I spent a day with the hull maintenance team of a coastal fleet operator. They want a small battery-driven crawler robot that brushes soft slime off ships' paint in the water, before it hardens. Today divers do it, slowly and at high cost. They would take ten a year, one for each berth.

**The hulls.** Steel, aluminium and some glass fibre, with soft fouling-release paint that no metal may touch. It works on sides and flat bottoms, and over bilges down to 2 m radius. Depth is up to 15 m, current up to 0.5 m/s.

**The work.** A strip at least 280 mm wide at 0.3 m/s, and 0.5 m/s between strips. It runs 1.1 hours on a charge, from 24 V, at about 380 W. The crew wants a forward camera that tilts 30° each way. Their own fluorometer, 22 mm across and 40 long, must look at the hull ahead of the brushes. A 1 kg inspection module may ride on top. For commissioning they connect a 100 m Ethernet line.

**When things go wrong.** It will meet bilge keels at full speed, and must notice, stop and survive. If power fails it must come up by itself.

**Handling.** Two people launch it from a workboat: 30 kg at most. The locker takes 600 long, 550 wide and 350 high.

**Sealing.** IP68, with a 3 bar test of every housing. Sea water all year, with a rinse if we are lucky.

**Cost.** They will sign if our build cost stays under 16,000 euro each, with anything made or bought specially for it spread over the first year.

We have the usual shop: machining, sheet metal, welding, printing, electronics assembly and a test tank. Suppliers cover moulding, casting, forging, extrusion, gear cutting, forming of plastics, springs and coatings.

The designer's answer:

**How hard it must hold on**

At 0.3 m/s against a 0.5 m/s current, the locker's full section (0.55 × 0.35 m) drags with ½ · 1025 · 0.19 · 0.8² = 62 N. At a wet grip of 0.4 the wheels need about 160 N of load. The brushes take 40 N of the pull, and a fifth more is margin: 240 N.

Magnets fail on aluminium and glass fibre. Two 150 mm thrusters would need 240^1.5 / √(2 · 1025 · 0.035) = 440 W even if ideal, more than the whole power budget. A suction cup would rub the paint. So I spin the water under the robot: a vaned disc in an open shroud makes a low-pressure vortex without contact.

With the water turning at 0.7 of rotor speed, the pull is π/4 · ρ · (0.7ω)² · R⁴. At 1,400 rpm and R = 73 mm that is 240 N. The 0.7 is my assumption and needs the tank. I estimate 1.6 N m, or 235 W at the shaft. A frameless motor rated 2.3 N m at 1,700 rpm drives the impeller directly; the faster runs between strips need both. It is flat, which matters: only 4 mm remain between its lid and the pressure tube.

**Clearing the bilge without losing the vortex**

Between tyre centres 446 mm apart, a 2 m bilge rises 223² / 4000 = 12.4 mm. The shroud stands 14 mm off the hull, which leaves 1.6 mm. Its acetal lip is 1 mm proud of the steel grille, so only plastic can touch the paint. The grille has 6 mm slots, and its outer face is 10 mm from the vanes.

**Five brushes, one motor**

Five 82 mm brushes in a straight row, at the 84 mm pitch of their gears, would leave unbrushed lines. On a 90° chevron they step sideways by 59 mm and overlap. The splayed tufts sweep 320 mm.

Five motors would mean five housings and five seals. One 0.55 N m gearmotor drives a 22-tooth pinion and five 56-tooth acetal gears, so each brush has 0.28 N m at 430 rpm. At 8 N a brush, friction 0.4 and 39 mm radius, it needs 0.12 N m. The gears run flooded.

The tool swings on two arms of its case, so it cannot cock. Two springs of 34 N, 102 mm from the pivot, give 40 N at the brushes, on average 174 mm out. Under a flat bottom the tool's own weight takes some of that away. The leading brush can rise 9 mm and sink 6.5 mm. On the tightest bilge the bristles bend the last 3 to 5 mm.

**Turning on the spot**

Tracks scrub soft paint along their whole length when they turn. Four wheels with a 222 mm wheelbase and a 446 mm track scrub less. With 200 N on the wheels and a high grip of 0.6, turning takes 0.6 · 200 · 111 / 223 = 60 N, or 1.4 N m a wheel. At the higher pull between strips 339 − 40 = 299 N lie on the wheels, and it takes 2.2 N m. Each gearmotor is rated 3 N m, and 60 rpm gives 0.61 m/s.

Each motor sits in a sealed aluminium can, which sheds its heat to the sea. Two 6001 bearings lie 24 mm inboard of the wheel's middle. With 75 N of load and 45 N sideways at the tread they carry up to about 810 N each, well inside their rating. The wheels are bought 8-inch mower wheels; a mould for ten sets a year would not pay.

**A frame that cannot corrode**

A welded aluminium frame needs a fixture and a coating, and would join every housing electrically. I use four 6 mm acetal plates in two pairs, each routed from sheet in one set-up. Blocks between the plates carry the wheel cans, and dowels take the wheel load. Each plate ends in a slit hoop that clamps the pressure tube. Six zinc discs guard the four drives, the suction unit and the brush tool; the pressure tube relies on its anodising.

**One dry tube**

Battery and boards share an aluminium tube, 192 outside and 184 inside, and the camera looks out of a dome at its front. Under the O-ring seats 3 mm remain: 0.3 · 96 / 3 = 9.6 MPa at test. The dome is acrylic, 6 mm thick, at 2 MPa. The rear cap is clear too, so that stray water can be seen, and 30 mm thick at the ports.

The 55 g lens, 37 mm ahead of the tilt axis, asks 0.02 N m of a servo rated 0.06. The pack holds 25.2 V · 17.5 Ah = 441 Wh. A magnetic key outside the cap switches everything off without a shaft through the wall.

**Hitting a bilge keel**

At 25 kg and 0.61 m/s the robot carries 4.6 J, and 4.9 J with the payload; the water carried along adds to this, and is still to be worked out. Two bumper springs go from 27 N to 294 N together over 15 mm, and take 2.4 J. Rubber buffers, the bending plate and the braking motors must take the rest. Hall switches trip after 1.5 mm.

A 500 N blow on the lower edge, 75 mm below the rods, puts 19 N m on each. The stainless stem of 12.16 mm sees about 110 MPa, the tube's threaded aluminium stub up to 170. The dome lies 47 mm behind the bumper's face, so 30 mm remain with the buffers squeezed.

**Coming up by itself**

Five foam floats fill the room under the rear drives, behind the last plate and beside the suction unit. Without the payload's plate and float the robot displaces about 25 litres, or 25.7 kg of sea water. I carry 22 kg as its design mass, but a cautious estimate comes to 24.8 kg. Even then 0.9 kg of lift remains, less some for the cables. The two rear floats are pared in the tank. At 22 kg the lift is 3.7 kg, of which they can take only 0.7; ballast must take most of the rest, or it costs grip.

**Cables behind the tyres' line**

Ten elbow plugs lie flat behind the rear cap, and reach no farther back than the rear tyres. Most cables run forward under the tube. The brush motor's cable loops into the top of its can and leaves slack for the tool's swing. The Ethernet line ends in a splice box behind the front plate.

**Putting it together**

The two middle plates are joined first, then the outer plates go on. Brush tool and suction unit rise from below, the tube slides in from behind and the drives enter from the sides. The electronics tray is built on the rear cap and leaves with it; two jack screws push the cap off. Dome, tie rods, bumper, wheels, rear floats and the payload's plate follow.

**Check against the brief**

- Hull materials: met; the grip does not rely on magnetism.
- Paint: met on the hull's surface; lip, tyres and bristles stand below all metal. Met at a bilge keel as far up as the bumper reaches: its two steel screws lie flush with its face and would touch the paint there, so a clear polyurethane pad, 25 mm across and 3 mm thick, is bonded over each. The crew must replace a lost pad before the next launch.
- Bilge of 2 m: to be tested. On paper 1.6 mm remain, less what the tyres give under load, most of all at the higher pull between strips. Crossed at an angle, the rigid frame lifts at least one wheel, which costs grip. Pull on a curved hull: to be tested.
- Current of 0.5 m/s: to be tested with the vortex, on slimed paint. The wheels run outside the brushed strip, and their grip of 0.4 is a guess; less needs a stronger suction motor.
- Strip: met, 320 mm for 280. Whether 8 N a brush lifts the slime is to be tested; if not, the springs must be stiffer. Speed: met in still water, 0.61 m/s at the motors' rating. Against the full current, 0.5 m/s is to be tested: the drag is 97 N, and at 1,400 rpm the tyres would grip with only 0.4 · 200 = 80 N. With the same fifth of margin the pull must be 1.2 · (97 / 0.4 + 40) = 339 N, so between strips, and only there, the impeller runs at 1,400 · √(339 / 240) = 1,660 rpm. The tyres then grip with 0.4 · 299 = 120 N, and the drag asks 2.4 N m of each wheel motor. The impeller takes 1.6 · 339 / 240 = 2.3 N m, all that the motor is rated for, so its heat is to be tested. Near the end of a charge 0.5 m/s against the full current is missed: at 21 V, or 3 V a cell, the motor reaches only about 1,700 · 21 / 24 = 1,490 rpm and pulls 272 N, and 0.4 · 232 = 93 N of grip don't hold 97 N. This needs a motor wound for 1,900 rpm at 24 V, with its current limit raised from 20 to 22 A, or the crew's consent to slower last runs. Kept up throughout, it would take 0.68 · 235 = 160 W more at the shaft and leave at most 441 / 540 = 0.82 hours.
- 1.1 hours at 380 W from 24 V: 1.16 hours on paper, from a new pack run empty. To be tested; there is no real reserve, and the faster runs between strips draw on it. It takes 95% of a new pack, so an aged one will miss it: room and lift must be found for a sixth string of cells, 21 Ah in all.
- Camera tilt: met, 35° each way for 30°.
- Fluorometer: met; it looks down ahead of the right outer brush, 35 mm off the hull.
- Ethernet line: to be tested; 100 m is the standard's own limit, and the robot's inner leads come on top. It is spliced in, not plugged in. If it drops out, it needs an extender.
- Payload of 1 kg: met on paper; the lift is to be tested in the tank. Without foam of its own the module could weigh only about 0.5 kg in water, or the robot would no longer rise. So it stands on a polyethylene plate of 250 × 300 mm with nine M5 threads, and the 16 mm float under the plate lifts 1.19 · (1.025 − 0.15) = 1.04 kg. Four screws hold both to the clamp blocks. When no module rides they come off, or their lift would draw on the grip along a ship's side. The module's own drag draws on the grip's margin.
- Rising without power: to be tested in the tank. Missed under a flat bottom, where the lift only holds the robot against the hull. There the crew would have to draw it out by a floating line; is that acceptable to them? The line's drag in the current is still to be checked against the grip.
- Bilge keel: to be tested as far up as the bumper reaches. It is as wide as the wheels, 494 mm; at 444 mm the outer 25 mm on each side could strike with a tyre first. Its ends are the weak spot: 500 N there would put 500 · 0.247 / 2 = 62 N m on each rod, or about 360 MPa in the stems, which soft 316 doesn't bear. The plate must bend and the robot swing round before the force grows so high; that is to be tested first. By the same sum the tubes' stubs would break, at up to 570 MPa, so thicker stems and stubs must be worked out. Missed higher up: the bumper ends 125 mm above the hull, so something that overhangs higher can reach the dome unnoticed. A clear plastic hoop ahead of the dome is needed, on new rods that have to be worked out. A blow at the dome's top, 181 mm above the present ones, would put 500 · 0.181 / 2 = 45 N m on each, not 19, and could jam them before the switches trip.
- IP68, 15 m of depth and 3 bar: to be tested on every housing. Lip seals and cable glands are rated 5 bar.
- Sea water all year: not shown. The bumper's tubes are bare aluminium against stainless steel; they need anodising and a zinc disc each. How long the discs last is to be tested.
- Size: met, 523 × 494 × 340 mm with the payload's plate, 318 mm high without it; the locker takes 600 × 550 × 350.
- Mass: met on estimate, 22 to 25 kg, and at most 26.4 kg with the payload, its plate and its float, for 30 kg.
- Cost: not costed. Parts and special tooling must be priced against the 16,000 euro before release. Routed plates, bought wheels, one brush motor and no moulds serve it.

The model that follows has neither the hoop with its rods nor the floating line. I won't release it until the hoop and the other changes named here are worked out and the crew has answered about the line.

design.py (build123d, millimetres) builds the pieces and their assembly, and ends with product, the parts list, where each made piece names the folder of its shop programs. Its other words: bodies: what moves as one, the first standing still; joins: how the copies of a body hold; joints: a tree, each at 0 in the pose drawn; stops: copies that meet at the end of a range; loops: pins that close a linkage; couples: gears, screws, belts and cables; rolls: how it runs on the floor; springs: their two ends; cables: drawn only; order: each copy with the way it comes from, and how far; show: about six seconds of the product at work; along: threaded on before the wire is fixed; yearly: how many are made in a year; spec: the ratings, loads, sizes and flows of such a product; drives: what moves each axis; tools: tool points with their payload. Part 1 of 5:

FILE: design.py
"""Hull grooming robot: a four-wheeled underwater crawler that clings by a vortex and brushes biofilm off a ship."""

import math

from build123d import *

# The robot faces -y; y = 0 is the face of the front plate, and z = 0 is the hull.

UP, DOWN = (0, 0, 1), (0, 0, -1)
PLUS_X, MINUS_X, PLUS_Y, MINUS_Y = (1, 0, 0), (-1, 0, 0), (0, 1, 0), (0, -1, 0)
SIDES = (1, -1)

# ---- Standard parts ----
PITCH = {2: 0.4, 2.5: 0.45, 3: 0.5, 4: 0.7, 5: 0.8, 6: 1, 10: 1, 12: 1.5, 14: 1, 16: 1.5, 20: 1, 25: 1.5}
CLEARANCE = {2: 2.4, 3: 3.4, 4: 4.5, 5: 5.5, 6: 6.6}  # ISO 273, medium
CAP_HEAD = {3: (5.5, 3), 4: (7, 4), 5: (8.5, 5)}  # ISO 4762: across, high
PAN_HEAD = {2: (4, 1.6), 2.5: (5, 2.1), 3: (5.6, 2.4), 4: (8, 3.1), 5: (9.5, 3.7), 6.35: (12.5, 3.7)}  # ISO 7045 and 1/4 inch: across, high
SUNK_HEAD = 2.24  # ISO 10642: head over thread
CROSS_SUNK_HEAD = {6: (11, 3)}  # DIN 965: across, high
EDGE = 0.5  # lead-in chamfer of turned pieces
SLIP, PRESS_IN_PLASTIC = 0.03, 0.1  # play of a keyed hub, taken off the shaft; grip on a magnet or tuft
BEARING_BORE, BEARING_D, BEARING_W = 12, 28, 8  # 6001
JOURNAL_D = BEARING_BORE + 0.01  # k6
BEARING_SPLIT, BEARING_RIB, BEARING_SHOULDER = 17.1, 18.6, 21  # inner ring's outside and rib; bore of the outer ring's shoulder
SEAL_D, SEAL_W, SEAL_SEAT, SEAL_WEB_D = 22, 7, 7.5, 14  # DIN 3760 lip seal 12 x 22 x 7
TRACK_D = 11.9  # a lip's track, plunge-ground, h11; the bearings pass over it without touching
CLIP_ROOT, CLIP_T, CLIP_SLOT = 11.5, 1, 1.1  # DIN 471 for a 12 shaft
BORE_CLIP_ROOT, BORE_CLIP_T, BORE_CLIP_SLOT = 29.4, 1.2, 1.3  # DIN 472 for a 28 bore
HUB_KEY = (4, 10, 2.5, 1.8)  # DIN 6885 A: width, length, depth in shaft and in hub
MOTOR_KEY, PINION_KEY = (3, 10, 1.8, 1.4), (4, 8, 2.5, 1.8)  # the motor's is one size up for a shaft of 8, since it bears on a thin collar
SMALL_CORD, SMALL_SQUEEZED, SMALL_GROOVE_W = 2, 1.55, 2.65  # O-rings of the motor housings
MAIN_CORD, MAIN_SQUEEZED, MAIN_GROOVE_W = 3.5, 2.75, 4.15  # O-rings of the main housing
GLAND = {12: (14, 19, 6.5), 16: (18, 21, 10)}  # EN 62444 glands by thread: spanner, height, cable
GLAND_THREAD_L, GLAND_SHORT_THREAD_L = 8, 6
CONNECTOR = dict(stem=10, across=16, barrel=14, sleeve=18, boot=10, cable=5, nut=(16, 5), washer=(20, 10.5, 2))  # underwater panel socket and elbow plug
POWER_CONNECTOR = dict(stem=16, across=24, barrel=20, sleeve=26, boot=13, cable=10, nut=(24, 8), washer=(30, 17, 3))  # the suction motor's
STEM_L, SOCKET_HEX_H, SOCKET_H, SOCKET_RECESS, PLUG_GRIP, PLUG_WALL, BOOT_L = 42, 4, 11, 5, 6.5, 1, 22
ANODE_D, ANODE_T = 14, 4  # zinc discs, one on each housing that the frame insulates; their seats are left bare
SPACER_D = 8  # plain spacers for M4
SPRING_PIN_D, SPRING_PIN_L, CASE_PIN_L = 3, 20, 16  # ISO 8752
END_WASHER = (15, 1)  # ISO 7093 M5
MOTOR_SHAFT_D, MOTOR_FLAT = 8, 7  # the wheel motors' shafts have a key, the brush motor's a flat
COUPLING_BORE, COLLAR_D = 8.02, 17  # the shafts' ends that slip over the gearmotors' shafts

# ---- Frame ----
AXIS_Z = 204  # main housing above the hull
AXLE_Z, WHEELBASE = 97, 222
PLATE_T, BAY = 6, 71  # a bay is the room between two plates of a pair
PLATE_Y = (0, PLATE_T + BAY, WHEELBASE, WHEELBASE + PLATE_T + BAY)
AXLE_Y = (PLATE_T + BAY / 2, PLATE_T + BAY / 2 + WHEELBASE)
MID_Y = sum(AXLE_Y) / 2
PLATE_HALF, PLATE_LOW, SHOULDER_Z, TOP_Z = 194, 66, 193, 318
HOOP_R, SHOULDER_R, ARMPIT_R, LUG_FILLET = 114.5, 28, 26, 8
LUG_HALF, SLIT = 53, 2.5
WINDOW_D, WINDOW_X, WINDOW_Z = 38, 150.5, 141
SPARE_D, SPARE_R, SPARE_ANGLES = 4, 107, (0, 37, 143, 180)  # free holes in the hoops
FRONT_SPARES = ((0, 72), (-62, 75), (62, 75))
CHIN_SCREW_X, CHIN_SCREW_Z = 7, 80  # two screws under the dome keep the threads of an accessory seat clean
CABLE_SLOT_W, CABLE_SLOT_H, CABLE_SLOT_Z, CABLE_NOTCH_R = 124, 20, 91, 12
LUG_SCREW_X, LUG_SCREW_Z = (26.5, 38), 308
CLAMP_H, CLAMP_SCREW_Z, CLAMP_SCREW_OFF, CLAMP_SCREW_L = 14, 313, 22.5, 70
CLAMP_W = LUG_HALF - SLIT / 2
OUTER_SCREWS = ((188, 134), (188, 73))  # x, z: these hold an axle block
INNER_SCREWS = ((121, 120), (112, 73))  # and these a saddle
AXLE_BLOCK_X, AXLE_BLOCK_T, AXLE_BLOCK_TOP = 182, 12, 141
SADDLE_X, SADDLE_T, SADDLE_TOP = 106, 20, 129
OUTER_DOWELS, INNER_DOWELS = ((188, 122), (188, 97)), ((116, 108), (116, 86))  # x, z: these line up axle block and saddle, and take the wheel's load
FRAME_DOWEL_D, FRAME_DOWEL_L, FRAME_DOWEL_IN = 4, 10, 4
JUNCTION_L, JUNCTION_W, JUNCTION_FOOT, JUNCTION_SCREW_X, JUNCTION_SCREW_Y = 40, 36, 8, 116, 13
JUNCTION_FLOOR, JUNCTION_PLUG_D, JUNCTION_PLUG_HEAD = 5, 25, (29, 4)  # the splice room and its M25 blanking plug
JUNCTION_Z = SADDLE_TOP + JUNCTION_W / 2
FOAM_W, FOAM_FRONT, FOAM_BACK, FOAM_H, FOAM_R, FOAM_BAY_R = 384, 226, 360, 50, 12, 96  # under the rear drives, round the suction unit
FOAM_RAMP = 15  # its leading edge is bevelled up to the bumper's lower edge
FOAM_GROOVE_W, FOAM_GROOVE_H = 12, 10  # it holds the suction motor's cable
FOAM_SCREW_X, FOAM_SCREW_Y, FOAM_SLEEVE_L, FOAM_SINK_D = 120, 24, 40, 13
FOAM_SINK = FOAM_H - FOAM_SLEEVE_L
TRIM_W, TRIM_T, TRIM_H = 100, 50, 76  # two more floats stand on it behind the last plate
SIDE_FLOAT_L, SIDE_FLOAT_H, SIDE_FLOAT_Y, SIDE_FLOAT_SCREW_Y = 92, 74, 16, 30  # and two lie along the bearers
PAYLOAD_W, PAYLOAD_L, PAYLOAD_T, PAYLOAD_SCREW_X, PAYLOAD_PITCH = 250, 300, 6, 40, 50  # the module's plate, on a float of its own

# ---- Main housing ----
TUBE_D, TUBE_BORE, TUBE_L, TUBE_Y = 192, 184, 327, -12
TUBE_SEAT_D, TUBE_SEAT_L = 186, 20  # 1 a side cleans up a drawn bore
FLANGE_D, RING_T, RING_BORE, REAR_CAP_T = 222, 17, 154, 20
SPIGOT_D, SPIGOT_L, SPIGOT_GROOVES = TUBE_SEAT_D - 0.2, 17, (-7, -14)
REAR_RECESS_D, REAR_WALL = 172, 30  # at 3 bar the ports' edges stay under 8 MPa
JACK_D, JACK_R, JACK_COUNT = 6, 101, 2  # screws in these threads bear on the last hoop and push the cap off
FACE_GROOVE_R = 87  # inner edge of the dome's O-ring groove
DOME_T, DOME_FILLET = 6, 10
TIE_D, TIE_CIRCLE, TIE_COUNT, TIE_L, TIE_THREAD_L = 4, 210, 8, 380, 12
LAMP_D, LAMP_R, LAMP_FLOOR, LAMP_L, LAMP_WIRE_D = 12, 99, 5, 21, 4
LAMP_SEAT_D = LAMP_D + 0.1
PIPE_D, PIPE_ANGLES = 7, (60, 120)  # light pipes of the status lamps
PIPE_L = (FLANGE_D - RING_BORE) / 2 - 0.5
STATUS_D, STATUS_L = 5, 8  # they shine while the key is in
STATUS_R = FLANGE_D / 2 - PIPE_L - STATUS_L
DOME_PIN_D, DOME_PIN_L, DOME_PIN_R, DOME_PIN_IN = 5, 24, 97, 10
REAR_PORTS = {  # across and up as seen from behind, a hand's finger apart
    "front left wheel": (-66, -32), "front right wheel": (66, -32), "rear left wheel": (-40, -58), "rear right wheel": (40, -58),
    "left bumper": (-36, 20), "right bumper": (36, 20), "tether": (-72, 20), "fluorometer": (72, 20), "brush": (-40, 54),
}
POWER_PORT, CHARGE_PORT, VACUUM_PORT, DEPTH_PORT, PORT_HEAD_H = (0, -56), (0, 20), (40, 54), (0, 75), 7
KEY_AT, KEY_D, KEY_IN, KEY_L, KEY_RING_Z, KEY_MAGNET = (0, 50), 16, 20, 45, 12, (10, 3)  # magnetic key
KEY_KNOB_D, KEY_KNOB_H, KEY_NOSE_L, KEY_MOUTH_D, KEY_LANYARD_D = 26, 8, 3, 18.5, 4
REED_SIZE, REED_CORNER_R, REED_SINK = (24, 14, 6), 3, 2  # it lies in a pocket of the rear cap
REED_OFF = 8  # along its blades from the key's axis, where the magnet gives them 5.7 mT; 1 mT is left with the key 11 out
REED_AT = (KEY_AT[0] + REED_OFF, KEY_AT[1])
LEAK_TAPE_W, LEAK_TAPE_T, LEAK_TAPE_GLUE, LEAK_TAPE_Y = 6, 0.5, 0.05, 10  # a ring at each end is wetted whichever side lies low
LEAK_SIZE, LEAK_X = (8, 16, 3), -10  # a probe under the camera finds what runs into the dome
REAR_Y = TUBE_Y + TUBE_L

# ---- Wheels ----
WHEEL_D, WHEEL_W, WHEEL_X = 194, 48, 199
RIM_D, RIM_BORE, RIM_SEAT_D, RIM_LIP = 162, 136, 152, 2
RIM_BEAD, RIM_SINK = 1.5, 0.8  # the rim's faces lie sunk inside a thin bead
TREAD_COUNT, TREAD_DEPTH, TREAD_GAP, TREAD_RING_GAP, TREAD_ROW = 50, 3.5, 4.2, 2.6, 10.5
CROWN, SIDEWALL = 4.5, 4  # the tread's shoulder lies lower than its middle, and inside the rim's face
SPOKE_COUNT, SPOKE_T, WEB_D, WEB_Z, WEB_T, WHEEL_BORE = 8, 6, 58, 33, 6, 26
WHEEL_PCD, WHEEL_TURN = 44, (20, 20, 5, 5)
DISC_D, DISC_T, DISC_SINK_D, DISC_SINK = 135.5, 8, 10.5, 6
DISC_RECESS_D, DISC_RECESS = 18, 4.5
WHEEL_SLEEVE_L, WHEEL_WASHER = WEB_T + DISC_T - DISC_SINK, (10, 5.3, 1)  # the screws pull up on steel sleeves, not on plastic

# ---- Wheel drives; places along the axle count from the robot's middle ----
DRIVE_MOTOR = dict(d=36, gear=39.5, can=57, tail=12, shaft=20, key=8.5, boss=22, pcd=28, screw=3, deep=7)
DRIVE_MOTOR_X = 175
CAN_X, CAN_D, CAN_BORE, CAN_MOUTH_D, CAN_MOUTH_L, CAN_PLAY = 44, 44, 38, 50, 28, 0.2
CAN_FLATS, CAN_END_EDGE = 41, 3  # for a spanner; the chamfer clears the tube
CAN_END, CAN_THREAD, CAN_SEAL_BORE, CAN_SEAL_L, FINE_PITCH = 8, 44, 46, 6, 1.5  # M44 x 1.5
THREAD_CORE, THREAD_RELIEF, RELIEF_W = 1.6, 2.2, 2.5  # less the major diameter
CAN_L = PLATE_HALF - CAN_X
MOTOR_PLATE_T, DOWEL_R, DOWEL_IN, BOSS_H = 4, 17.5, 6.5, 2.5
CAP_X = DRIVE_MOTOR_X + MOTOR_PLATE_T
CAP_SPIGOT_L = PLATE_HALF - CAP_X
CAP_FLANGE_D, CAP_FLANGE_T, CAP_SCREW_R, CAP_NOSE_D = 68, 4, 30, 36
CAP_BEARING_Z, CAP_CLIP_ROOM, CAP_WEB = 12, 3, 2
CAP_SHOULDER_Z = CAP_BEARING_Z + 2 * BEARING_W
CAP_SEAL_Z = CAP_SHOULDER_Z + CAP_CLIP_ROOM + CAP_WEB
CAP_L = CAP_SEAL_Z + SEAL_SEAT
HUB_X, HUB_L, HUB_D, HUB_BOSS_D, HUB_FLANGE_T = 221, 16, 56, 18, 10
SHAFT_X = CAP_X + 0.5
SHAFT_L = HUB_X + HUB_L - 0.2 - SHAFT_X
SHAFT_COLLAR_L = CAP_X + CAP_BEARING_Z - SHAFT_X
COUPLING_L, KEY_SLOT_L = 16.5, 9.5

# ---- Suction unit ----
HULL_GAP = 14  # between the tyres, a bilge of radius 2 m rises 12.5
SHROUD_D, SHROUD_BORE, SHROUD_H, SHROUD_ROOF, SHROUD_HOLE = 166, 150, 35, 6, 36
SKID_FOOT_D, SKID_D, SKID_RAMP, SKID_H = 172, 186, 6, 9  # a ramp all round the lip
GUARD_D, GUARD_T, GUARD_SINK, GUARD_SPOKES, GUARD_SPOKE_W, GUARD_SCREW_R = 168, 3, 1, 4, 10, 79
GUARD_SLOT, GUARD_RIB, GUARD_RINGS, GUARD_REACH = 6, 2.5, 8, 10  # ISO 13857: slots of 6 lie 10 from the vanes
IMPELLER_D, IMPELLER_H, IMPELLER_BACK, IMPELLER_BORE = 146, HUB_L, 4, 24
IMPELLER_FLANGE_D, IMPELLER_FLANGE_T, IMPELLER_BOSS_D, IMPELLER_PCD = 48, 6, 20, 38  # its metal hub
VANE_COUNT, VANE_T, VANE_ROOT_R = 12, 3, 36
IMPELLER_TOP = HULL_GAP + GUARD_SINK + GUARD_REACH + IMPELLER_H
HOUSING_Z = HULL_GAP + SHROUD_H - SHROUD_ROOF
HOUSING_D, HOUSING_L, HOUSING_SCREW_R, HOUSING_SCREW_COUNT, BEARING_BOSS_D = 118, 56, 54.5, 6, 36
HOUSING_BEARING_Z, HOUSING_GLAND_Z, HOUSING_FLAT, GLAND_SEAT_W, STATOR_Z = 10, 19, 57, 22, 29
STATOR_D, STATOR_BORE, STATOR_STACK, STATOR_WINDING, STATOR_RIM = 100, 66, 15, 4.5, 2
ROTOR_D, ROTOR_BORE, ROTOR_L = 64.8, 50, 17
ROTOR_SEAT_D, ROTOR_RIM_D, ROTOR_RIM_T = 16, 54, 2
MOTOR_LID_SPIGOT, MOTOR_LID_T, MOTOR_LID_ROOM_D, SLIDING_SEAT_D = 7, 5, 90, BEARING_D + 0.02  # the seat is G6, and masked for anodising
PRELOAD_SPRING, PRELOAD_ROOM = (27.7, 17.3, 0.4, 1.1), 0.8  # disc spring for a 6001: outside, inside, sheet, free height
BEARER_X, BEARER_W, BEARER_H, BEARER_SCREW_OFF = 73, 20, 16, 5
BEARER_L = PLATE_Y[2] - PLATE_Y[1] - PLATE_T
HANGER_Y, SPACER_L, SHIM_T = 30, 16, 1
P_CLIP_BORE, P_CLIP_T, P_CLIP_W, P_CLIP_OFF = 5, 1.2, 10, 9  # for the front wheels' cables

# ---- Brush tool ----
NOSE_Y, NOSE_R, CHEVRON = -37, 48, 45  # leading brush; the arms run back at this angle
SOLE_Z, SOLE_T, CASE_T, CASE_LID_T = 37, 4, 13, 4
CASE_Z = SOLE_Z + SOLE_T
CASE_LID_Z = CASE_Z + CASE_T
TOOL_TOP = CASE_LID_Z + CASE_LID_T
COVER_T, COVER_INSET, COVER_BACK, COVER_CORNER_R = 5, 7, -6, 4  # on the nose
COVER_SCREW_OFF = 30  # the case's two front screws hold it
CASE_FLOOR, CASE_END_X, CASE_END_Y, CASE_CORNER_R, CASE_SCREW_OFF, CASE_PIN_OFF = 3, 192, 159, 12, 38, 28
MODULE, GEAR_TEETH, PINION_TEETH, BACKLASH, GEAR_W, PINION_W = 1.5, 56, 22, 0.15, 7.8, 8
BRUSH_PITCH = MODULE * GEAR_TEETH
PINION_RUN = 2 * BRUSH_PITCH + MODULE * (GEAR_TEETH + PINION_TEETH) / 2
BUSH_BORE, BUSH_D, BUSH_L, BUSH_FLANGE_D, BUSH_FLANGE_T = 8, 10, 5, 15, 1
BUSH_TOP = CASE_Z + CASE_FLOOR + BUSH_FLANGE_T
SPINDLE_D, SPINDLE_L, SPINDLE_HEX, GEAR_HEX = 7.97, 37.5, 12, 12.1
BRUSH_D, BRUSH_Z, BRUSH_T, BRUSH_BOSS_D, BRUSH_BOSS_H, BRUSH_PIN_Z, BRUSH_SLOT_W = 82, 20, 8, 20, 8, 33, 3.2
TUFT_COUNT, TUFT_D, TUFT_R, TUFT_LEAN, TUFT_IN = 24, 4, 27, 30, 5.5
STUD_D, STUD_R, STUD_H = 5, 37.5, 5
BRUSH_MOTOR = dict(d=42, gear=33, can=60, tail=4, shaft=20, flat=16, boss=25, pcd=32, screw=4, deep=8)
BRUSH_CAN_D, BRUSH_CAN_TOP, BRUSH_LID_T, BRUSH_CAN_PLUG_R, BRUSH_CAN_PLUG_ANGLE = 52, 192, 6, 17, -25
BRUSH_CAN_THREAD, BRUSH_CAN_SEAL_BORE, BRUSH_LID_BORE = 46, 48, 40  # M46 x 1.5
BASE_PILOT_D, BASE_H, BASE_CAVITY_D, BASE_SCREW_ANGLES = 44, 18.5, 19, (45, 150, -60)
BRUSH_CAN_L = BRUSH_CAN_TOP - BRUSH_LID_T - TOOL_TOP - CAP_FLANGE_T
PINION_SHAFT_Z, PINION_COLLAR = CASE_Z - 1, (6, 15.5)  # the collar lies above the lid
SWING_Y, SWING_Z = 208, CASE_Z + CASE_T / 2  # the tool swings about this axis on two arms, so it can't cock
ARM_X, ARM_W, ARM_ROOT_Y, ARM_TAIL, ARM_SCREW_Y, ARM_ANODE_Y = 152, 22, 90, 9, (172, 190), 150
SWING_SCREW, SWING_BORE = (6, 40, 5, 9.5), 6.1  # ISO 7379: shoulder across and long, thread across and long
FORK_W, FORK_SLOT, FORK_L, FORK_LOW, FORK_ROOF_Z, FORK_TOP, FORK_SCREW_OFF, FORK_SCREW_Z = 40, 22.5, 25, 38, 60, 90, 9, 82
GUIDE_X, GUIDE_W, GUIDE_L, GUIDE_LOW, GUIDE_H, GUIDE_OFF, GUIDE_SCREW_Z = 100, 28, 37, 80, 24, 23, (86, 98)
GUIDE_BORE_D, GUIDE_SPRING_D, GUIDE_SPRING_ROOM = 13, 19, 14  # the pins swing freely in the bores
GUIDE_PIN_D, GUIDE_PIN_L, GUIDE_FOOT, STOP_WASHER = 8, 49, (13, 3), (20, 5.3, 1.2)
GUIDE_FACE_Y = PLATE_Y[1] + PLATE_T
FLOAT_SPRING = dict(wire=1.5, outer=17, active_coils=7, free_length=56, fitted_length=GUIDE_LOW + GUIDE_SPRING_ROOM - TOOL_TOP)  # 40 N at the brushes
SENSOR_D, SENSOR_X, SENSOR_Y, SENSOR_L = 22, -148, 22, 40  # fluorometer, ahead of the right outer brush
SENSOR_Z = 35  # its window lies above all that passes under the bumper
SENSOR_SEAT_D = SENSOR_D + 0.1
SENSOR_CLAMP_W, SENSOR_CLAMP_T, SENSOR_CLAMP_L, SENSOR_SCREW_X = 32, 8, 70, 9

# ---- Bumper ----
BUMPER_W, BUMPER_LOW, BUMPER_TOP, BUMPER_T, BUMPER_R = 494, 31, 125, 10, 25  # as wide as the wheels
BUMPER_FACE, BUMPER_SCREW, BUMPER_PAD = 159, (6, 20), (25, 3)  # the pads keep the screws' steel off the paint
BUMPER_TRAVEL = 15  # the collars' necks stand out of the tubes by the whole stroke
BUMPER_COLLAR_T, BUFFER_T, BUFFER_GIVE = 3, 3, 2
ROD_X, ROD_Z, ROD_D = 85, 106, 19
COLLAR_Z = BUMPER_FACE - BUMPER_T - BUMPER_COLLAR_T
ROD_L = COLLAR_Z - BUFFER_T - BUMPER_TRAVEL
ROD_PIN_Z, ROD_SET_SCREW_Z, ROD_FLOOD_Z, ROD_FLOOD_D = 79, 11, (34, 94), 5
ROD_PLUG_Z, ROD_PLUG_L = (50, 101), 4  # spring and plunger are greased at assembly; set screws in thread locker, flush with the bore, close the holes
ROD_STUB_D, ROD_STUB_PITCH, ROD_WASHER, ROD_NUT = 12, 1, (37, 13, 3), (17, 4)  # ISO 7093 M12 and a panel nut
ROD_STUB_L, ROD_SEAT_D = PLATE_T + ROD_WASHER[2] + ROD_NUT[1], ROD_STUB_D + 0.1
ROD_BORE, ROD_DRILL, ROD_REAMED_Z, ROD_FLOOR = 16, 15.75, 44, 16
PLUNGER_Z, PLUNGER_D, PLUNGER_L, PLUNGER_FLOOR, PLUNGER_BORE = 65, 15.4, 58, 2, 12.1  # its play lets the plate yaw when one end is hit
MAGNET_D, MAGNET_BORE, MAGNET_T = 12, 8, 3  # a ring, magnetised along its axis
MAGNET_Z = PLUNGER_Z + PLUNGER_FLOOR
COLLAR_NECK_D, COLLAR_CONE_L, COLLAR_STEM_D, COLLAR_ROOM_L = 14.5, 3, PLUNGER_BORE + 0.06, 20
COLLAR_STEM_L = COLLAR_Z - MAGNET_Z - MAGNET_T
STOP_SLOT_W, STOP_SLOT_L, STOP_SLOT_ROOM = 3.4, SPRING_PIN_D + BUMPER_TRAVEL + BUFFER_GIVE, 1  # the plunger's slot is so much larger than the stem's
# The switch senses at its tip, which reaches through the ring and is held on by 70 mT at rest. It lets go after 1.5 of the stroke,
# where the field changes its sign, and is on again at 1.4; so a bump and a cut cable read alike
SWITCH_D, SWITCH_L, SWITCH_PAST = 6, 70, 1.5
SWITCH_Z = MAGNET_Z + MAGNET_T + SWITCH_PAST - SWITCH_L
# The pair gives 27 N at rest, 53 N as it trips and 294 N at the buffers, and takes 2.4 J of the 4.6 J of a blow at full speed
BUMPER_SPRING = dict(wire=2.2, outer=15, active_coils=11, free_length=50.5, fitted_length=PLUNGER_Z - ROD_FLOOR)

# ---- Camera; places count from its tilt axis ----
TILT_Y, TILT = -30, 35
CAMERA_W, CAMERA_TOP, CAMERA_LOW, CAMERA_FACE, CAMERA_BACK = 88, 32, -41, -12, 20
CAMERA_BEZEL_D, CAMERA_BEZEL_T, CAMERA_RING_D, LENS_MOUNT_D, LENS_D, LENS_L = 86, 6, 56, 25.4, 31, 48
CAMERA_BEZEL_TOP, CAMERA_BEZEL_LOW, CAMERA_RING_T = 31, -38, 1.5
CAMERA_PIP_D, CAMERA_PIP_H, CAMERA_BUTTON_D, CAMERA_BUTTON_SEAM, CAMERA_BUTTON_AT = 6, 3, 12, 0.5, (33, 23)
BRACKET_T, BRACKET_R = 3, 3  # sheet and inside bend radius of cradle and yoke
CRADLE_HALF, CRADLE_FRONT, CRADLE_BACK, CRADLE_LOW = 50, -6, 24, -12
CAMERA_SCREW_Y, CAMERA_SCREW_D, CAMERA_SCREW_PITCH, CAMERA_SCREW_L, CAMERA_SOCKET_L = 9, 6.35, 1.27, 9.5, 8  # 1/4-20 UNC tripod socket
CRANK_R, CRANK_PIN_L, CRANK_STUD_L, LINK_W, LINK_T = 22, 15, 4, 8, 2
PIVOT_SCREW, LINK_SCREW = (4, 5, 3, 3), (4, 2.5, 3, 3)  # shoulder across and long, thread across and long
LINK_L = 60
YOKE_HALF, YOKE_H = 54.2, 28
YOKE_BACK = 90
SERVO_L, SERVO_W, SERVO_AXIS, SERVO_EARS, SERVO_EAR_T, SERVO_HOLES = 22.8, 12.2, 6.1, 32.3, 2.5, (8.6, -19.2)
SERVO_UP, SERVO_DOWN, SERVO_BOSS, SPLINE_D, SPLINE_TOP = 6.8, 15.9, 10.8, 4.8, 13.8
ANTENNA_AT, ANTENNA_D, ANTENNA_L, ANTENNA_STUD = (-55, -24), 7, 125, 6

# ---- Electronics tray ----
BULKHEAD_Y, BULKHEAD_T, BULKHEAD_D = TILT_Y + YOKE_BACK, 10, TUBE_BORE - 2
BULKHEAD_PORT_D, BULKHEAD_PORT_Z, YOKE_SCREW_X, COMPASS_Z, COMPASS_SCREW_X = 24, 32, 30, 68, 12
NETWORK_SIZE, NETWORK_X, NETWORK_Z, NETWORK_SCREW_X = (40, 26), 45, 40, 16  # Ethernet switch, on the bulkhead's back
NETWORK_JACK, NETWORK_PITCH = (9, 6, 8), 12  # its three ports and its supply
TRAY_Y = BULKHEAD_Y + BULKHEAD_T
REAR_FLOOR = REAR_CAP_T - REAR_WALL
TRAY_L, TRAY_W, TRAY_T, TRAY_R, DECK_Z = REAR_Y + REAR_FLOOR - TRAY_Y, 140, 2, 2, AXIS_Z - 4
TRAY_SIDE_H, TRAY_END_W, TRAY_END_H, TRAY_SCREW_X, TRAY_SCREW_DROP = 14, 90, 24, 36, 16
TRAY_PORT_AT, TRAY_PORT_D, GROMMET_BORE, GROMMET_D, GROMMET_LIP = (0, 212), 30, 25, 35, 2  # leads of battery and suction motor
BATTERY_W, BATTERY_L, BATTERY_H, BATTERY_Y = 76, 168, 70, 98  # along the tray
SEAT_T, SEAT_FLOOR, SEAT_LIP, SEAT_ROOM = 8, 1.5, 8, BATTERY_L + 1  # the battery's seat
PAD_W, PAD_L, PAD_T, PAD_SQUEEZED = 40, 140, 3, 2  # its foam pad
BATTERY_DROP, STRAP_ROOM = SEAT_FLOOR + PAD_SQUEEZED + BATTERY_H, BATTERY_W + 1
STRAP_W, STRAP_T, STRAP_FOOT, STRAP_SCREW_X, STRAP_OFF = 20, 1.5, 20, 50, 55
STANDOFF_D, STANDOFF_L, BOARD_T = 4.2, 10, 1.6
BOARD_W, BOARD_L, BOARD_AT, BOARD_HOLE_IN = 130, 120, (0, 74), 5  # drive board
BOARD_CORNER_R, BOARD_HOLE_D, BOARD_PROP_X = 3, 3.2, 18  # further screws stand between the plugs
COMPUTER_SIZE, COMPUTER_AT, COMPUTER_HOLES = (85, 56), (21.5, 167), (58, 49)  # Raspberry Pi format, M2.5, with its jacks toward -x
COMPUTER_HOLE_D, COMPUTER_HOLE_IN, COMPUTER_H, COMPUTER_JACK = 2.75, 3.5, 8, (21, 15, 15)
INVERTER_SIZE, INVERTER_AT, INVERTER_HOLES, INVERTER_H = (40, 50), (-46, 197), (32, 42), 10
BOARD_Z = DECK_Z - TRAY_T + STANDOFF_L
SOCKET_ROW, SOCKET_FRONT_ROW = 40, -53  # rows of plugs on the drive board
SOCKETS = {  # from the drive board's middle
    "right bumper": (-60, SOCKET_ROW), "front right wheel": (-48, SOCKET_ROW), "rear right wheel": (-24, SOCKET_ROW),
    "fluorometer": (-12, SOCKET_ROW), "battery": (0, SOCKET_ROW), "rear left wheel": (12, SOCKET_ROW), "front left wheel": (24, SOCKET_ROW),
    "left bumper": (36, SOCKET_ROW), "computer": (48, SOCKET_ROW), "brush": (60, SOCKET_ROW), "key": (-6, 55), "rear leak": (6, 55), "suction supply": (20, -39),
    "right lamp": (-24, SOCKET_FRONT_ROW), "servo": (-12, SOCKET_FRONT_ROW), "camera": (0, SOCKET_FRONT_ROW), "left lamp": (24, SOCKET_FRONT_ROW),
    "dome leak": (-36, SOCKET_FRONT_ROW), "network": (39, SOCKET_FRONT_ROW), "front leak": (51, SOCKET_FRONT_ROW),
}


# ---- Helpers ----
def polar(radius, angle):
    return radius * math.cos(math.radians(angle)), radius * math.sin(math.radians(angle))


def circle_of(radius, count, start=0):
    return [polar(radius, start + k * 360 / count) for k in range(count)]


def corners(width, length, centre=(0, 0)):
    return [(centre[0] + i * width / 2, centre[1] + j * length / 2) for i in SIDES for j in SIDES]


def on_arm(run, side=1, off=0):
    """A place on an arm of the chevron: so far from the leading brush, and off to its outer flank."""
    along, across = polar(run, CHEVRON), polar(off, CHEVRON - 90)
    return side * (along[0] + across[0]), NOSE_Y + along[1] + across[1]


def plain(at, along, d, depth, **more):
    return dict(at=at, along=along, d=d, depth=depth, **more)


def tapped(at, along, size, grip):
    """A blind thread for a screw that enters by grip."""
    pitch = PITCH[size]
    return plain(at, along, size - pitch, grip + 4 * pitch, tap=size, tap_depth=grip + 2 * pitch, blind=True)


def tapped_through(at, along, size, thickness):
    return plain(at, along, size - PITCH[size], thickness, tap=size, tap_depth=thickness)


def countersunk(at, along, size, thickness):
    return plain(at, along, CLEARANCE[size], thickness, countersink=SUNK_HEAD * size)


def reamed(at, along, d, depth, **more):
    return plain(at, along, d - 0.2, depth, ream=d, **more)


def drill(holes):
    """Sinks the holes into the part that is being built."""
    start = (Align.CENTER, Align.CENTER, Align.MIN)
    for hole in holes:
        with Locations(Plane(hole["at"], z_dir=hole["along"])):
            Cylinder(hole.get("ream", hole["d"]) / 2, hole["depth"], align=start, mode=Mode.SUBTRACT)
            if "tap" in hole:
                Cylinder(hole["tap"] / 2, hole["tap_depth"], align=start, mode=Mode.SUBTRACT)
            if "countersink" in hole:
                Cone(hole["countersink"] / 2, 0, hole["countersink"] / 2, align=start, mode=Mode.SUBTRACT)
            if "lead_in" in hole:
                Cone(hole["lead_in"] / 2, 0, hole["lead_in"] / 2 / math.tan(math.radians(30)), align=start, mode=Mode.SUBTRACT)


def stepped(start, *steps, bore=False, edge=EDGE, open_ends=(True, True)):
    """Points (diameter, z) of a shaft or bore whose steps are (diameter, end); the edges that stand out are chamfered."""
    way, points = 1 if bore else -1, []
    for k, (d, end) in enumerate(steps):
        before = way * (steps[k - 1][0] - d) / 2 if k else 4 * edge * open_ends[0]
        after = way * (steps[k + 1][0] - d) / 2 if k + 1 < len(steps) else 4 * edge * open_ends[1]
        first, last = (min(edge, rise / 4, (end - start) / 4) if rise > 0.4 else 0 for rise in (before, after))
        points += [(d + 2 * way * first, start), (d, start + first)] if first else [(d, start)]
        points += [(d, end - last), (d + 2 * way * last, end)] if last else [(d, end)]
        start = end
    return points


def section(outside, inside=(), grooves=()):
    """Half the section of a turned piece. Grooves are (root diameter, mouth diameter, start, width)."""
    inside = inside or [(0, outside[0][1]), (0, outside[-1][1])]
    with BuildSketch(Plane.XZ) as half:
        Polygon(*[(d / 2, z) for d, z in [*outside, *reversed(inside)]], align=None)
        for root, mouth, start, width in grooves:
            with Locations(((root + mouth) / 4, start + width / 2)):
                Rectangle(abs(root - mouth) / 2, width, mode=Mode.SUBTRACT)
    return half.sketch


def hexagon(across, z=0):
    with BuildSketch(Plane.XY.offset(z)) as shape:
        RegularPolygon(across / 2, 6, major_radius=False)
    return shape.sketch


def hub_keyway(bore, key):
    """A broached keyway toward +x."""
    with BuildSketch() as way:
        Rectangle(bore / 2 + key[3], key[0], align=(Align.MIN, Align.CENTER))
    return way.sketch


def shaft_keyway(d, key, z):
    """The floor of a milled keyway toward +x."""
    with BuildSketch(Plane.YZ.offset(d / 2 - key[2])) as way:
        with Locations((0, z)):
            SlotOverall(key[1], key[0], rotation=90)
    return way.sketch


def spur_teeth(teeth):
    """An involute spur gear of 20 degrees, with a tooth on +x."""
    pitch_r = MODULE * teeth / 2
    base_r, tip_r, root_r = pitch_r * math.cos(math.radians(20)), pitch_r + MODULE, pitch_r - 1.25 * MODULE
    involute = lambda r: math.degrees(math.tan(a := math.acos(min(1, base_r / r))) - a)
    half = lambda r: math.degrees((math.pi * MODULE / 2 - BACKLASH) / 2 / pitch_r) + involute(pitch_r) - involute(r)
    flank = (root_r, (root_r + tip_r) / 2, tip_r)
    with BuildSketch() as wheel:
        with BuildLine():
            for k in range(teeth):
                mid = k * 360 / teeth
                ThreePointArc(*[polar(r, mid - half(r)) for r in flank])
                Line(polar(tip_r, mid - half(tip_r)), polar(tip_r, mid + half(tip_r)))
                ThreePointArc(*[polar(r, mid + half(r)) for r in reversed(flank)])
                Line(polar(root_r, mid + half(root_r)), polar(root_r, mid + 360 / teeth - half(root_r)))
        make_face()
    return wheel.sketch


def near(shapes, *points):
    return [shapes.sort_by_distance((*point, 0)[:3])[0] for point in points]


TIE_POINTS = circle_of(TIE_CIRCLE / 2, TIE_COUNT, 180 / TIE_COUNT)
LAMP_POINTS = circle_of(LAMP_R, 2)
BRUSH_POINTS = [on_arm(abs(k) * BRUSH_PITCH, 1 if k > 0 else -1) for k in range(-2, 3)]
PINION_AT = on_arm(PINION_RUN)
GUIDE_POINTS = [(side * GUIDE_X, GUIDE_FACE_Y + GUIDE_OFF) for side in SIDES]
SUCTION_CABLE_Z = HOUSING_Z + HOUSING_GLAND_Z


# ---- Frame. A plate lies with its bay's side up, and its origin on the housing's axis ----
def plate_holes(d, points):
    return [plain((x, z - AXIS_Z, PLATE_T), DOWN, d, PLATE_T) for x, z in points]


def both_sides(points):
    return [(side * x, z) for side in SIDES for x, z in points]


LUG_SCREWS = both_sides([(x, LUG_SCREW_Z) for x in LUG_SCREW_X])
BLOCK_SCREWS = both_sides(OUTER_SCREWS + INNER_SCREWS)
BEARER_SCREWS = both_sides([(BEARER_X + side * BEARER_SCREW_OFF, PLATE_LOW + BEARER_H / 2) for side in SIDES])
BLOCK_DOWELS = both_sides(OUTER_DOWELS + INNER_DOWELS)
GUIDE_SCREWS = both_sides([(GUIDE_X, z) for z in GUIDE_SCREW_Z])
FORK_SCREWS = both_sides([(ARM_X + side * FORK_SCREW_OFF, FORK_SCREW_Z) for side in SIDES])
SENSOR_SCREWS = [(-SENSOR_X + side * SENSOR_SCREW_X, PLATE_LOW + SENSOR_CLAMP_T / 2) for side in SIDES]
PLATE_HOLES = (
    plate_holes(CLEARANCE[4], [(x, AXIS_Z + y) for x, y in TIE_POINTS] + LUG_SCREWS)
    + plate_holes(CLEARANCE[5], BLOCK_SCREWS)
    + plate_holes(SPARE_D, [(x, AXIS_Z + y) for x, y in (polar(SPARE_R, a) for a in SPARE_ANGLES)])
    + [plain((x, z - AXIS_Z, PLATE_T), DOWN, FRAME_DOWEL_D - PRESS_IN_PLASTIC, FRAME_DOWEL_IN, flat=True) for x, z in BLOCK_DOWELS]
)
FRONT_PLATE_HOLES = PLATE_HOLES + plate_holes(SPARE_D, FRONT_SPARES)
CHIN_SCREWS = both_sides([(CHIN_SCREW_X, CHIN_SCREW_Z)])
FRONT_PLATE_THREADS = [tapped_through((x, z - AXIS_Z, 0), UP, 4, PLATE_T) for x, z in CHIN_SCREWS]
CROSS_PLATE_HOLES = (
    PLATE_HOLES + plate_holes(CLEARANCE[4], BEARER_SCREWS + GUIDE_SCREWS) + plate_holes(CLEARANCE[5], FORK_SCREWS) + plate_holes(CLEARANCE[3], both_sides(SENSOR_SCREWS))
)


def plate_outline():
    """Shoulders, hoop and clamp lugs; the hoop is slit at the top, so that it can be drawn onto the tube."""
    low, shoulder, top = PLATE_LOW - AXIS_Z, SHOULDER_Z - AXIS_Z, TOP_Z - AXIS_Z
    with BuildSketch() as plate:
        Circle(HOOP_R)
        with Locations((0, (low + shoulder) / 2)):
            Rectangle(2 * PLATE_HALF, shoulder - low)
        Rectangle(2 * LUG_HALF, top, align=(Align.CENTER, Align.MIN))
        with Locations((0, top)):
            Rectangle(2 * LUG_HALF, HOOP_R, align=(Align.CENTER, Align.MIN), mode=Mode.SUBTRACT)
        fillet(near(plate.vertices(), *both_sides([(PLATE_HALF, shoulder)])), SHOULDER_R)
        fillet(near(plate.vertices(), *both_sides([(HOOP_R, shoulder)])), ARMPIT_R)
        fillet(near(plate.vertices(), *both_sides([(LUG_HALF, math.sqrt(HOOP_R**2 - LUG_HALF**2))])), LUG_FILLET)
        Circle(TUBE_D / 2, mode=Mode.SUBTRACT)
        Rectangle(SLIT, HOOP_R, align=(Align.CENTER, Align.MIN), mode=Mode.SUBTRACT)
        with Locations(*both_sides([(WINDOW_X, WINDOW_Z - AXIS_Z)])):
            Circle(WINDOW_D / 2, mode=Mode.SUBTRACT)
    return plate.sketch


def make_front_plate():
    with BuildPart() as plate:
        extrude(plate_outline(), PLATE_T)
        with Locations(*both_sides([(ROD_X, ROD_Z - AXIS_Z)])):
            Hole(ROD_SEAT_D / 2, PLATE_T)
        drill(FRONT_PLATE_HOLES + FRONT_PLATE_THREADS)
    return plate.part


def make_cross_plate():
    with BuildPart() as plate:
        extrude(plate_outline(), PLATE_T)
        with BuildSketch():
            with Locations((0, CABLE_SLOT_Z - AXIS_Z)):
                RectangleRounded(CABLE_SLOT_W, CABLE_SLOT_H, CABLE_SLOT_H / 4)
            with Locations((0, SUCTION_CABLE_Z - AXIS_Z)):
                Circle(CABLE_NOTCH_R)
        extrude(amount=PLATE_T, mode=Mode.SUBTRACT)
        drill(CROSS_PLATE_HOLES)
    return plate.part


def bay_threads(size, grip, points):
    """Threads in both ends of a block that spans a bay along y; points are (x, z)."""
    return [tapped((x, side * BAY / 2, z), (0, -side, 0), size, grip) for side in SIDES for x, z in points]


def bay_dowel_holes(points):
    depth = FRAME_DOWEL_L - FRAME_DOWEL_IN + 1
    return [plain((x, side * BAY / 2, z), (0, -side, 0), FRAME_DOWEL_D + 0.05, depth, blind=True) for side in SIDES for x, z in points]


CLAMP_LOW = TOP_Z - CLAMP_H
CLAMP_GRIP = CLAMP_SCREW_L - CLAMP_W - SLIT
CLAMP_BLOCK_HOLES = bay_threads(4, 8, [(x, LUG_SCREW_Z - CLAMP_LOW) for x in LUG_SCREW_X]) + [
    plain((LUG_HALF, -CLAMP_SCREW_OFF, CLAMP_SCREW_Z - CLAMP_LOW), MINUS_X, CLEARANCE[4], CLAMP_W / 2),
    plain((SLIT / 2, -CLAMP_SCREW_OFF, CLAMP_SCREW_Z - CLAMP_LOW), PLUS_X, CLEARANCE[4], CLAMP_W / 2),
    plain((LUG_HALF, CLAMP_SCREW_OFF, CLAMP_SCREW_Z - CLAMP_LOW), MINUS_X, CLEARANCE[4], CLAMP_W - CLAMP_GRIP - 2, blind=True),
    tapped_through((SLIT / 2, CLAMP_SCREW_OFF, CLAMP_SCREW_Z - CLAMP_LOW), PLUS_X, 4, CLAMP_GRIP + 2),
    tapped((PAYLOAD_SCREW_X, 0, CLAMP_H), DOWN, 4, 8),
]


def make_clamp_block():
    """One screw passes through it and the other screws into it, so the two blocks of a pair are alike."""
    with BuildPart() as block:
        with Locations((SLIT / 2, 0)):
            Box(CLAMP_W, BAY, CLAMP_H, align=(Align.MIN, Align.CENTER, Align.MIN))
        drill(CLAMP_BLOCK_HOLES)
    return block.part


CAP_SCREW_POINTS = circle_of(CAP_SCREW_R, 3)
AXLE_BLOCK_FACE_HOLES = [tapped_through((x, y, AXLE_BLOCK_T), DOWN, 4, AXLE_BLOCK_T) for x, y in CAP_SCREW_POINTS]
AXLE_BLOCK_EDGE_HOLES = bay_threads(5, 10, [(z - AXLE_Z, x - AXLE_BLOCK_X) for x, z in OUTER_SCREWS])
AXLE_BLOCK_EDGE_HOLES += bay_dowel_holes([(z - AXLE_Z, x - AXLE_BLOCK_X) for x, z in OUTER_DOWELS])
SADDLE_EDGE_HOLES = bay_threads(5, 10, [(z - AXLE_Z, x - SADDLE_X) for x, z in INNER_SCREWS]) + [
    tapped((SADDLE_TOP - AXLE_Z, side * JUNCTION_SCREW_Y, JUNCTION_SCREW_X - SADDLE_X), MINUS_X, 4, 8) for side in SIDES
] + [tapped((PLATE_LOW - AXLE_Z, side * FOAM_SCREW_Y, FOAM_SCREW_X - SADDLE_X), PLUS_X, 4, 9) for side in SIDES]
SADDLE_EDGE_HOLES += bay_dowel_holes([(z - AXLE_Z, x - SADDLE_X) for x, z in INNER_DOWELS])


def drive_block_outline(top, bore):
    """x points up from the axle."""
    with BuildSketch() as block:
        with Locations((PLATE_LOW - AXLE_Z, 0)):
            Rectangle(top - PLATE_LOW, BAY, align=(Align.MIN, Align.CENTER))
        Circle(bore / 2, mode=Mode.SUBTRACT)
    return block.sketch


def make_axle_block():
    with BuildPart() as block:
        extrude(drive_block_outline(AXLE_BLOCK_TOP, CAN_MOUTH_D + CAN_PLAY), AXLE_BLOCK_T)
        chamfer(block.edges().filter_by(GeomType.CIRCLE).sort_by(Axis.Z)[-1], EDGE)
        drill(AXLE_BLOCK_FACE_HOLES + AXLE_BLOCK_EDGE_HOLES)
    return block.part


def make_saddle():
    with BuildPart() as saddle:
        extrude(drive_block_outline(SADDLE_TOP, CAN_D + CAN_PLAY), SADDLE_T)
        chamfer(saddle.edges().filter_by(GeomType.CIRCLE).sort_by(Axis.Z)[-1], EDGE)
        drill(SADDLE_EDGE_HOLES)
    return saddle.part


JUNCTION_FOOT_X = SADDLE_X - WINDOW_X
JUNCTION_ROOM = plain(
    (0, JUNCTION_W / 2, JUNCTION_L / 2), MINUS_Y, JUNCTION_PLUG_D - PITCH[JUNCTION_PLUG_D], JUNCTION_W - JUNCTION_FLOOR, flat=True, tap=JUNCTION_PLUG_D, tap_depth=GLAND_THREAD_L + 3
)
JUNCTION_HOLES = [
    tapped_through((0, 0, JUNCTION_L), DOWN, 16, GLAND_THREAD_L + 4),
    tapped_through((0, 0, 0), UP, 12, GLAND_THREAD_L + 4),
    *[plain((JUNCTION_SCREW_X - WINDOW_X, JUNCTION_FOOT - JUNCTION_W / 2, JUNCTION_L / 2 + side * JUNCTION_SCREW_Y), MINUS_Y, CLEARANCE[4], JUNCTION_FOOT) for side in SIDES],
]

def make_junction_box():
    """A room between two glands, for a data tether; its cores are drawn out through the plug's port to be spliced."""
    with BuildPart() as box:
        with BuildSketch() as outline:
            RectangleRounded(JUNCTION_W, JUNCTION_W, 3)
            with Locations((JUNCTION_FOOT_X, -JUNCTION_W / 2)):
                Rectangle(-JUNCTION_FOOT_X, JUNCTION_FOOT, align=(Align.MIN, Align.MIN))
            fillet(near(outline.vertices(), (-JUNCTION_W / 2 - 1, JUNCTION_FOOT - JUNCTION_W / 2)), 6)
        extrude(amount=JUNCTION_L)
        drill([JUNCTION_ROOM, *JUNCTION_HOLES])
    return box.part


FOAM_SCREW_POINTS = corners(2 * FOAM_SCREW_X, 2 * FOAM_SCREW_Y, (0, AXLE_Y[1] - MID_Y))
FOAM_HOLES = [plain((x, y, FOAM_H), DOWN, SPACER_D + 0.2, FOAM_H) for x, y in FOAM_SCREW_POINTS]


def make_buoyancy_block():
    """Rigid closed-cell foam, drawn with its underside up and its origin on the impeller's axis. It brings the robot up when the power fails."""
    with BuildPart() as block:
        with BuildSketch() as outline:
            with Locations((0, FOAM_FRONT - MID_Y)):
                Rectangle(FOAM_W, FOAM_BACK - FOAM_FRONT, align=(Align.CENTER, Align.MIN))
            Circle(FOAM_BAY_R, mode=Mode.SUBTRACT)
            fillet(outline.vertices(), FOAM_R)
        extrude(amount=FOAM_H)
        with BuildSketch(Plane.YZ):  # the ramp
            nose = FOAM_FRONT - MID_Y
            Polygon((nose, FOAM_H - FOAM_RAMP), (nose + FOAM_RAMP, FOAM_H), (nose, FOAM_H), align=None)
        extrude(amount=FOAM_W / 2, both=True, mode=Mode.SUBTRACT)
        Box(FOAM_GROOVE_W, FOAM_BACK, FOAM_GROOVE_H, align=(Align.CENTER, Align.MIN, Align.MIN), mode=Mode.SUBTRACT)
        with Locations(*[(x, y, FOAM_H) for x, y in FOAM_SCREW_POINTS]):
            Hole(FOAM_SINK_D / 2, FOAM_SINK)
        drill(FOAM_HOLES)
    return block.part


def make_trim_float():
    """The same foam; the two are pared in the tank to suit the water, with the payload's plate and float off."""
    with BuildPart() as block:
        with BuildSketch():
            RectangleRounded(TRIM_W, TRIM_H, FOAM_R / 2)
        extrude(amount=TRIM_T)
    return block.part


SIDE_FLOAT_SCREW_POINTS = both_sides([(SIDE_FLOAT_SCREW_Y, BEARER_H / 2)])
SIDE_FLOAT_HOLES = [plain((x, y, FOAM_SLEEVE_L), DOWN, SPACER_D + 0.2, FOAM_SLEEVE_L) for x, y in SIDE_FLOAT_SCREW_POINTS]


def make_side_float():
    with BuildPart() as block:
        with BuildSketch():
            RectangleRounded(SIDE_FLOAT_L, SIDE_FLOAT_H, FOAM_R / 2, align=(Align.CENTER, Align.MIN))
        extrude(amount=FOAM_SLEEVE_L)
        drill(SIDE_FLOAT_HOLES)
    return block.part


PAYLOAD_SCREW_POINTS = corners(2 * PAYLOAD_SCREW_X, WHEELBASE)
PAYLOAD_FLOAT_HOLES = [plain((x, y, SPACER_L), DOWN, SPACER_D + 0.2, SPACER_L) for x, y in PAYLOAD_SCREW_POINTS]
PAYLOAD_PLATE_HOLES = [countersunk((x, y, PAYLOAD_T), DOWN, 4, PAYLOAD_T) for x, y in PAYLOAD_SCREW_POINTS]
PAYLOAD_PLATE_HOLES += [tapped_through((i * PAYLOAD_PITCH, j * PAYLOAD_PITCH, PAYLOAD_T), DOWN, 5, PAYLOAD_T) for i in (-1, 0, 1) for j in (-1, 0, 1)]


def make_payload_float():
    """It carries the module's whole weight, and comes off with the plate when no module rides."""
    with BuildPart() as block:
        with BuildSketch():
            RectangleRounded(PAYLOAD_W, PAYLOAD_L, FOAM_R)
        extrude(amount=SPACER_L)
        drill(PAYLOAD_FLOAT_HOLES)
    return block.part


def make_payload_plate():
    with BuildPart() as plate:
        with BuildSketch():
            RectangleRounded(PAYLOAD_W, PAYLOAD_L, FOAM_R)
        extrude(amount=PAYLOAD_T)
        drill(PAYLOAD_PLATE_HOLES)
    return plate.part


# ---- Main housing; z points away from the tube ----
TUBE_OUTSIDE = stepped(0, (TUBE_D, TUBE_L))
TUBE_INSIDE = [(TUBE_SEAT_D + 1.4, 0), (TUBE_SEAT_D, 2), (TUBE_SEAT_D, TUBE_SEAT_L), (TUBE_BORE, TUBE_SEAT_L + 1)]
TUBE_INSIDE += [(d, TUBE_L - z) for d, z in reversed(TUBE_INSIDE)]
SPIGOT_SEALS = [(TUBE_SEAT_D - 2 * MAIN_SQUEEZED, SPIGOT_D, z, MAIN_GROOVE_W) for z in SPIGOT_GROOVES]


def make_pressure_tube():
    with BuildPart() as tube:
        revolve(section(TUBE_OUTSIDE, TUBE_INSIDE), Axis.Z)
    return tube.part


def tie_holes(thickness):
    return [plain((x, y, thickness), DOWN, CLEARANCE[4], thickness) for x, y in TIE_POINTS]


def from_rim(angle, d):
    return plain((*polar(FLANGE_D / 2, angle), RING_T / 2), (*polar(-1, angle), 0), d, (FLANGE_D - RING_BORE) / 2 + 0.5)


RING_OUTSIDE = stepped(-SPIGOT_L, (SPIGOT_D, 0), (FLANGE_D, RING_T), edge=1)
RING_INSIDE = stepped(-SPIGOT_L, (RING_BORE, RING_T), bore=True)
RING_FACE_HOLES = tie_holes(RING_T) + [plain((0, -DOME_PIN_R, RING_T), DOWN, DOME_PIN_D + 0.05, DOME_PIN_IN, blind=True)]
RING_RIM_HOLES = [from_rim(a, PIPE_D + 0.1) for a in PIPE_ANGLES] + [from_rim(a, LAMP_WIRE_D) for a in (0, 180)]


def make_dome_ring():
    with BuildPart() as ring:
        revolve(section(RING_OUTSIDE, RING_INSIDE, SPIGOT_SEALS), Axis.Z)
        with BuildSketch(Plane.XY.offset(RING_T)):  # the dome's O-ring groove
            Circle(FACE_GROOVE_R + MAIN_GROOVE_W)
            Circle(FACE_GROOVE_R, mode=Mode.SUBTRACT)
        extrude(amount=-MAIN_SQUEEZED, mode=Mode.SUBTRACT)
        with BuildSketch(Plane.XY.offset(LAMP_FLOOR)):
            with Locations(*LAMP_POINTS):
                Circle(LAMP_SEAT_D / 2)
        extrude(amount=RING_T, mode=Mode.SUBTRACT)
        drill(RING_FACE_HOLES + RING_RIM_HOLES)
    return ring.part


DOME_HOLES = tie_holes(DOME_T) + [plain((x, y, DOME_T), DOWN, LAMP_D + 0.5, DOME_T) for x, y in LAMP_POINTS] + [plain((0, -DOME_PIN_R, DOME_T), DOWN, DOME_PIN_D + 0.1, DOME_T)]


def dome_section(wall, low):
    """A hemisphere on a flange from z = low, grown by wall from the dome's inside."""
    with BuildSketch(Plane.XZ) as half:
        Circle(RING_BORE / 2 + wall)
        Rectangle(FLANGE_D / 2, FLANGE_D, align=(Align.MIN, Align.MIN), mode=Mode.INTERSECT)
        with Locations((0, low)):
            Rectangle(FLANGE_D / 2, wall - low, align=(Align.MIN, Align.MIN))
        fillet(near(half.vertices(), (RING_BORE / 2 + wall, wall)), DOME_FILLET - wall)
    return half.sketch


def make_dome():
    with BuildPart() as dome:
        revolve(dome_section(DOME_T, 0), Axis.Z)
        revolve(dome_section(0, -DOME_T), Axis.Z, mode=Mode.SUBTRACT)
        drill(DOME_HOLES)
    return dome.part


REAR_CAP_OUTSIDE = stepped(-SPIGOT_L, (SPIGOT_D, 0), (FLANGE_D, REAR_CAP_T), edge=1)
REAR_CAP_INSIDE = stepped(-SPIGOT_L, (REAR_RECESS_D, REAR_FLOOR), bore=True, open_ends=(True, False))
TRAY_SCREW_Z = DECK_Z - TRAY_SCREW_DROP - AXIS_Z
SOCKET_PORTS = [*REAR_PORTS.values(), CHARGE_PORT]
SMALL_PORTS = [*SOCKET_PORTS, VACUUM_PORT, DEPTH_PORT]
REAR_CAP_OUTER_HOLES = [
    *tie_holes(REAR_CAP_T),
    *[tapped_through((x, y, REAR_CAP_T), DOWN, JACK_D, REAR_CAP_T) for x, y in circle_of(JACK_R, JACK_COUNT)],
    *[plain((x, y, REAR_CAP_T), DOWN, CONNECTOR["stem"] + 0.2, REAR_WALL) for x, y in SMALL_PORTS],
    plain((*POWER_PORT, REAR_CAP_T), DOWN, POWER_CONNECTOR["stem"] + 0.25, REAR_WALL),
    plain((*KEY_AT, REAR_CAP_T), DOWN, KEY_D, KEY_IN, flat=True, lead_in=KEY_MOUTH_D),
]
REAR_CAP_INNER_HOLES = [tapped((side * TRAY_SCREW_X, TRAY_SCREW_Z, REAR_FLOOR), UP, 4, 8) for side in SIDES]


def make_rear_cap():
    """What passes through it seals on its own O-ring, and is drawn up lightly on a nylon washer."""
    with BuildPart() as cap:
        revolve(section(REAR_CAP_OUTSIDE, [*REAR_CAP_INSIDE, (0, REAR_FLOOR), (0, REAR_CAP_T)], SPIGOT_SEALS), Axis.Z)
        with BuildSketch(Plane.XY.offset(REAR_FLOOR)):  # the reed switch's pocket
            with Locations(REED_AT):
                RectangleRounded(REED_SIZE[0] + 0.2, REED_SIZE[1] + 0.2, REED_CORNER_R)
        extrude(amount=REED_SINK, mode=Mode.SUBTRACT)
        drill(REAR_CAP_OUTER_HOLES + REAR_CAP_INNER_HOLES)
    return cap.part


KEY_OUTSIDE = [(KEY_D - 2.2, 0), *stepped(KEY_NOSE_L, (KEY_D - 0.2, KEY_L - KEY_KNOB_H), (KEY_KNOB_D, KEY_L), open_ends=(False, True))]
KEY_GROOVE = (KEY_D - 2 * SMALL_SQUEEZED - 0.2, KEY_D, KEY_RING_Z - SMALL_GROOVE_W / 2, SMALL_GROOVE_W)
KEY_HOLES = [plain((0, 0, 0), UP, KEY_MAGNET[0] + 0.1, KEY_MAGNET[1], flat=True), plain((0, 0, KEY_L), DOWN, 3, KEY_L)]
KEY_LANYARD_HOLE = plain((KEY_D / 2, 0, KEY_L - KEY_KNOB_H - KEY_LANYARD_D), MINUS_X, KEY_LANYARD_D, KEY_D)
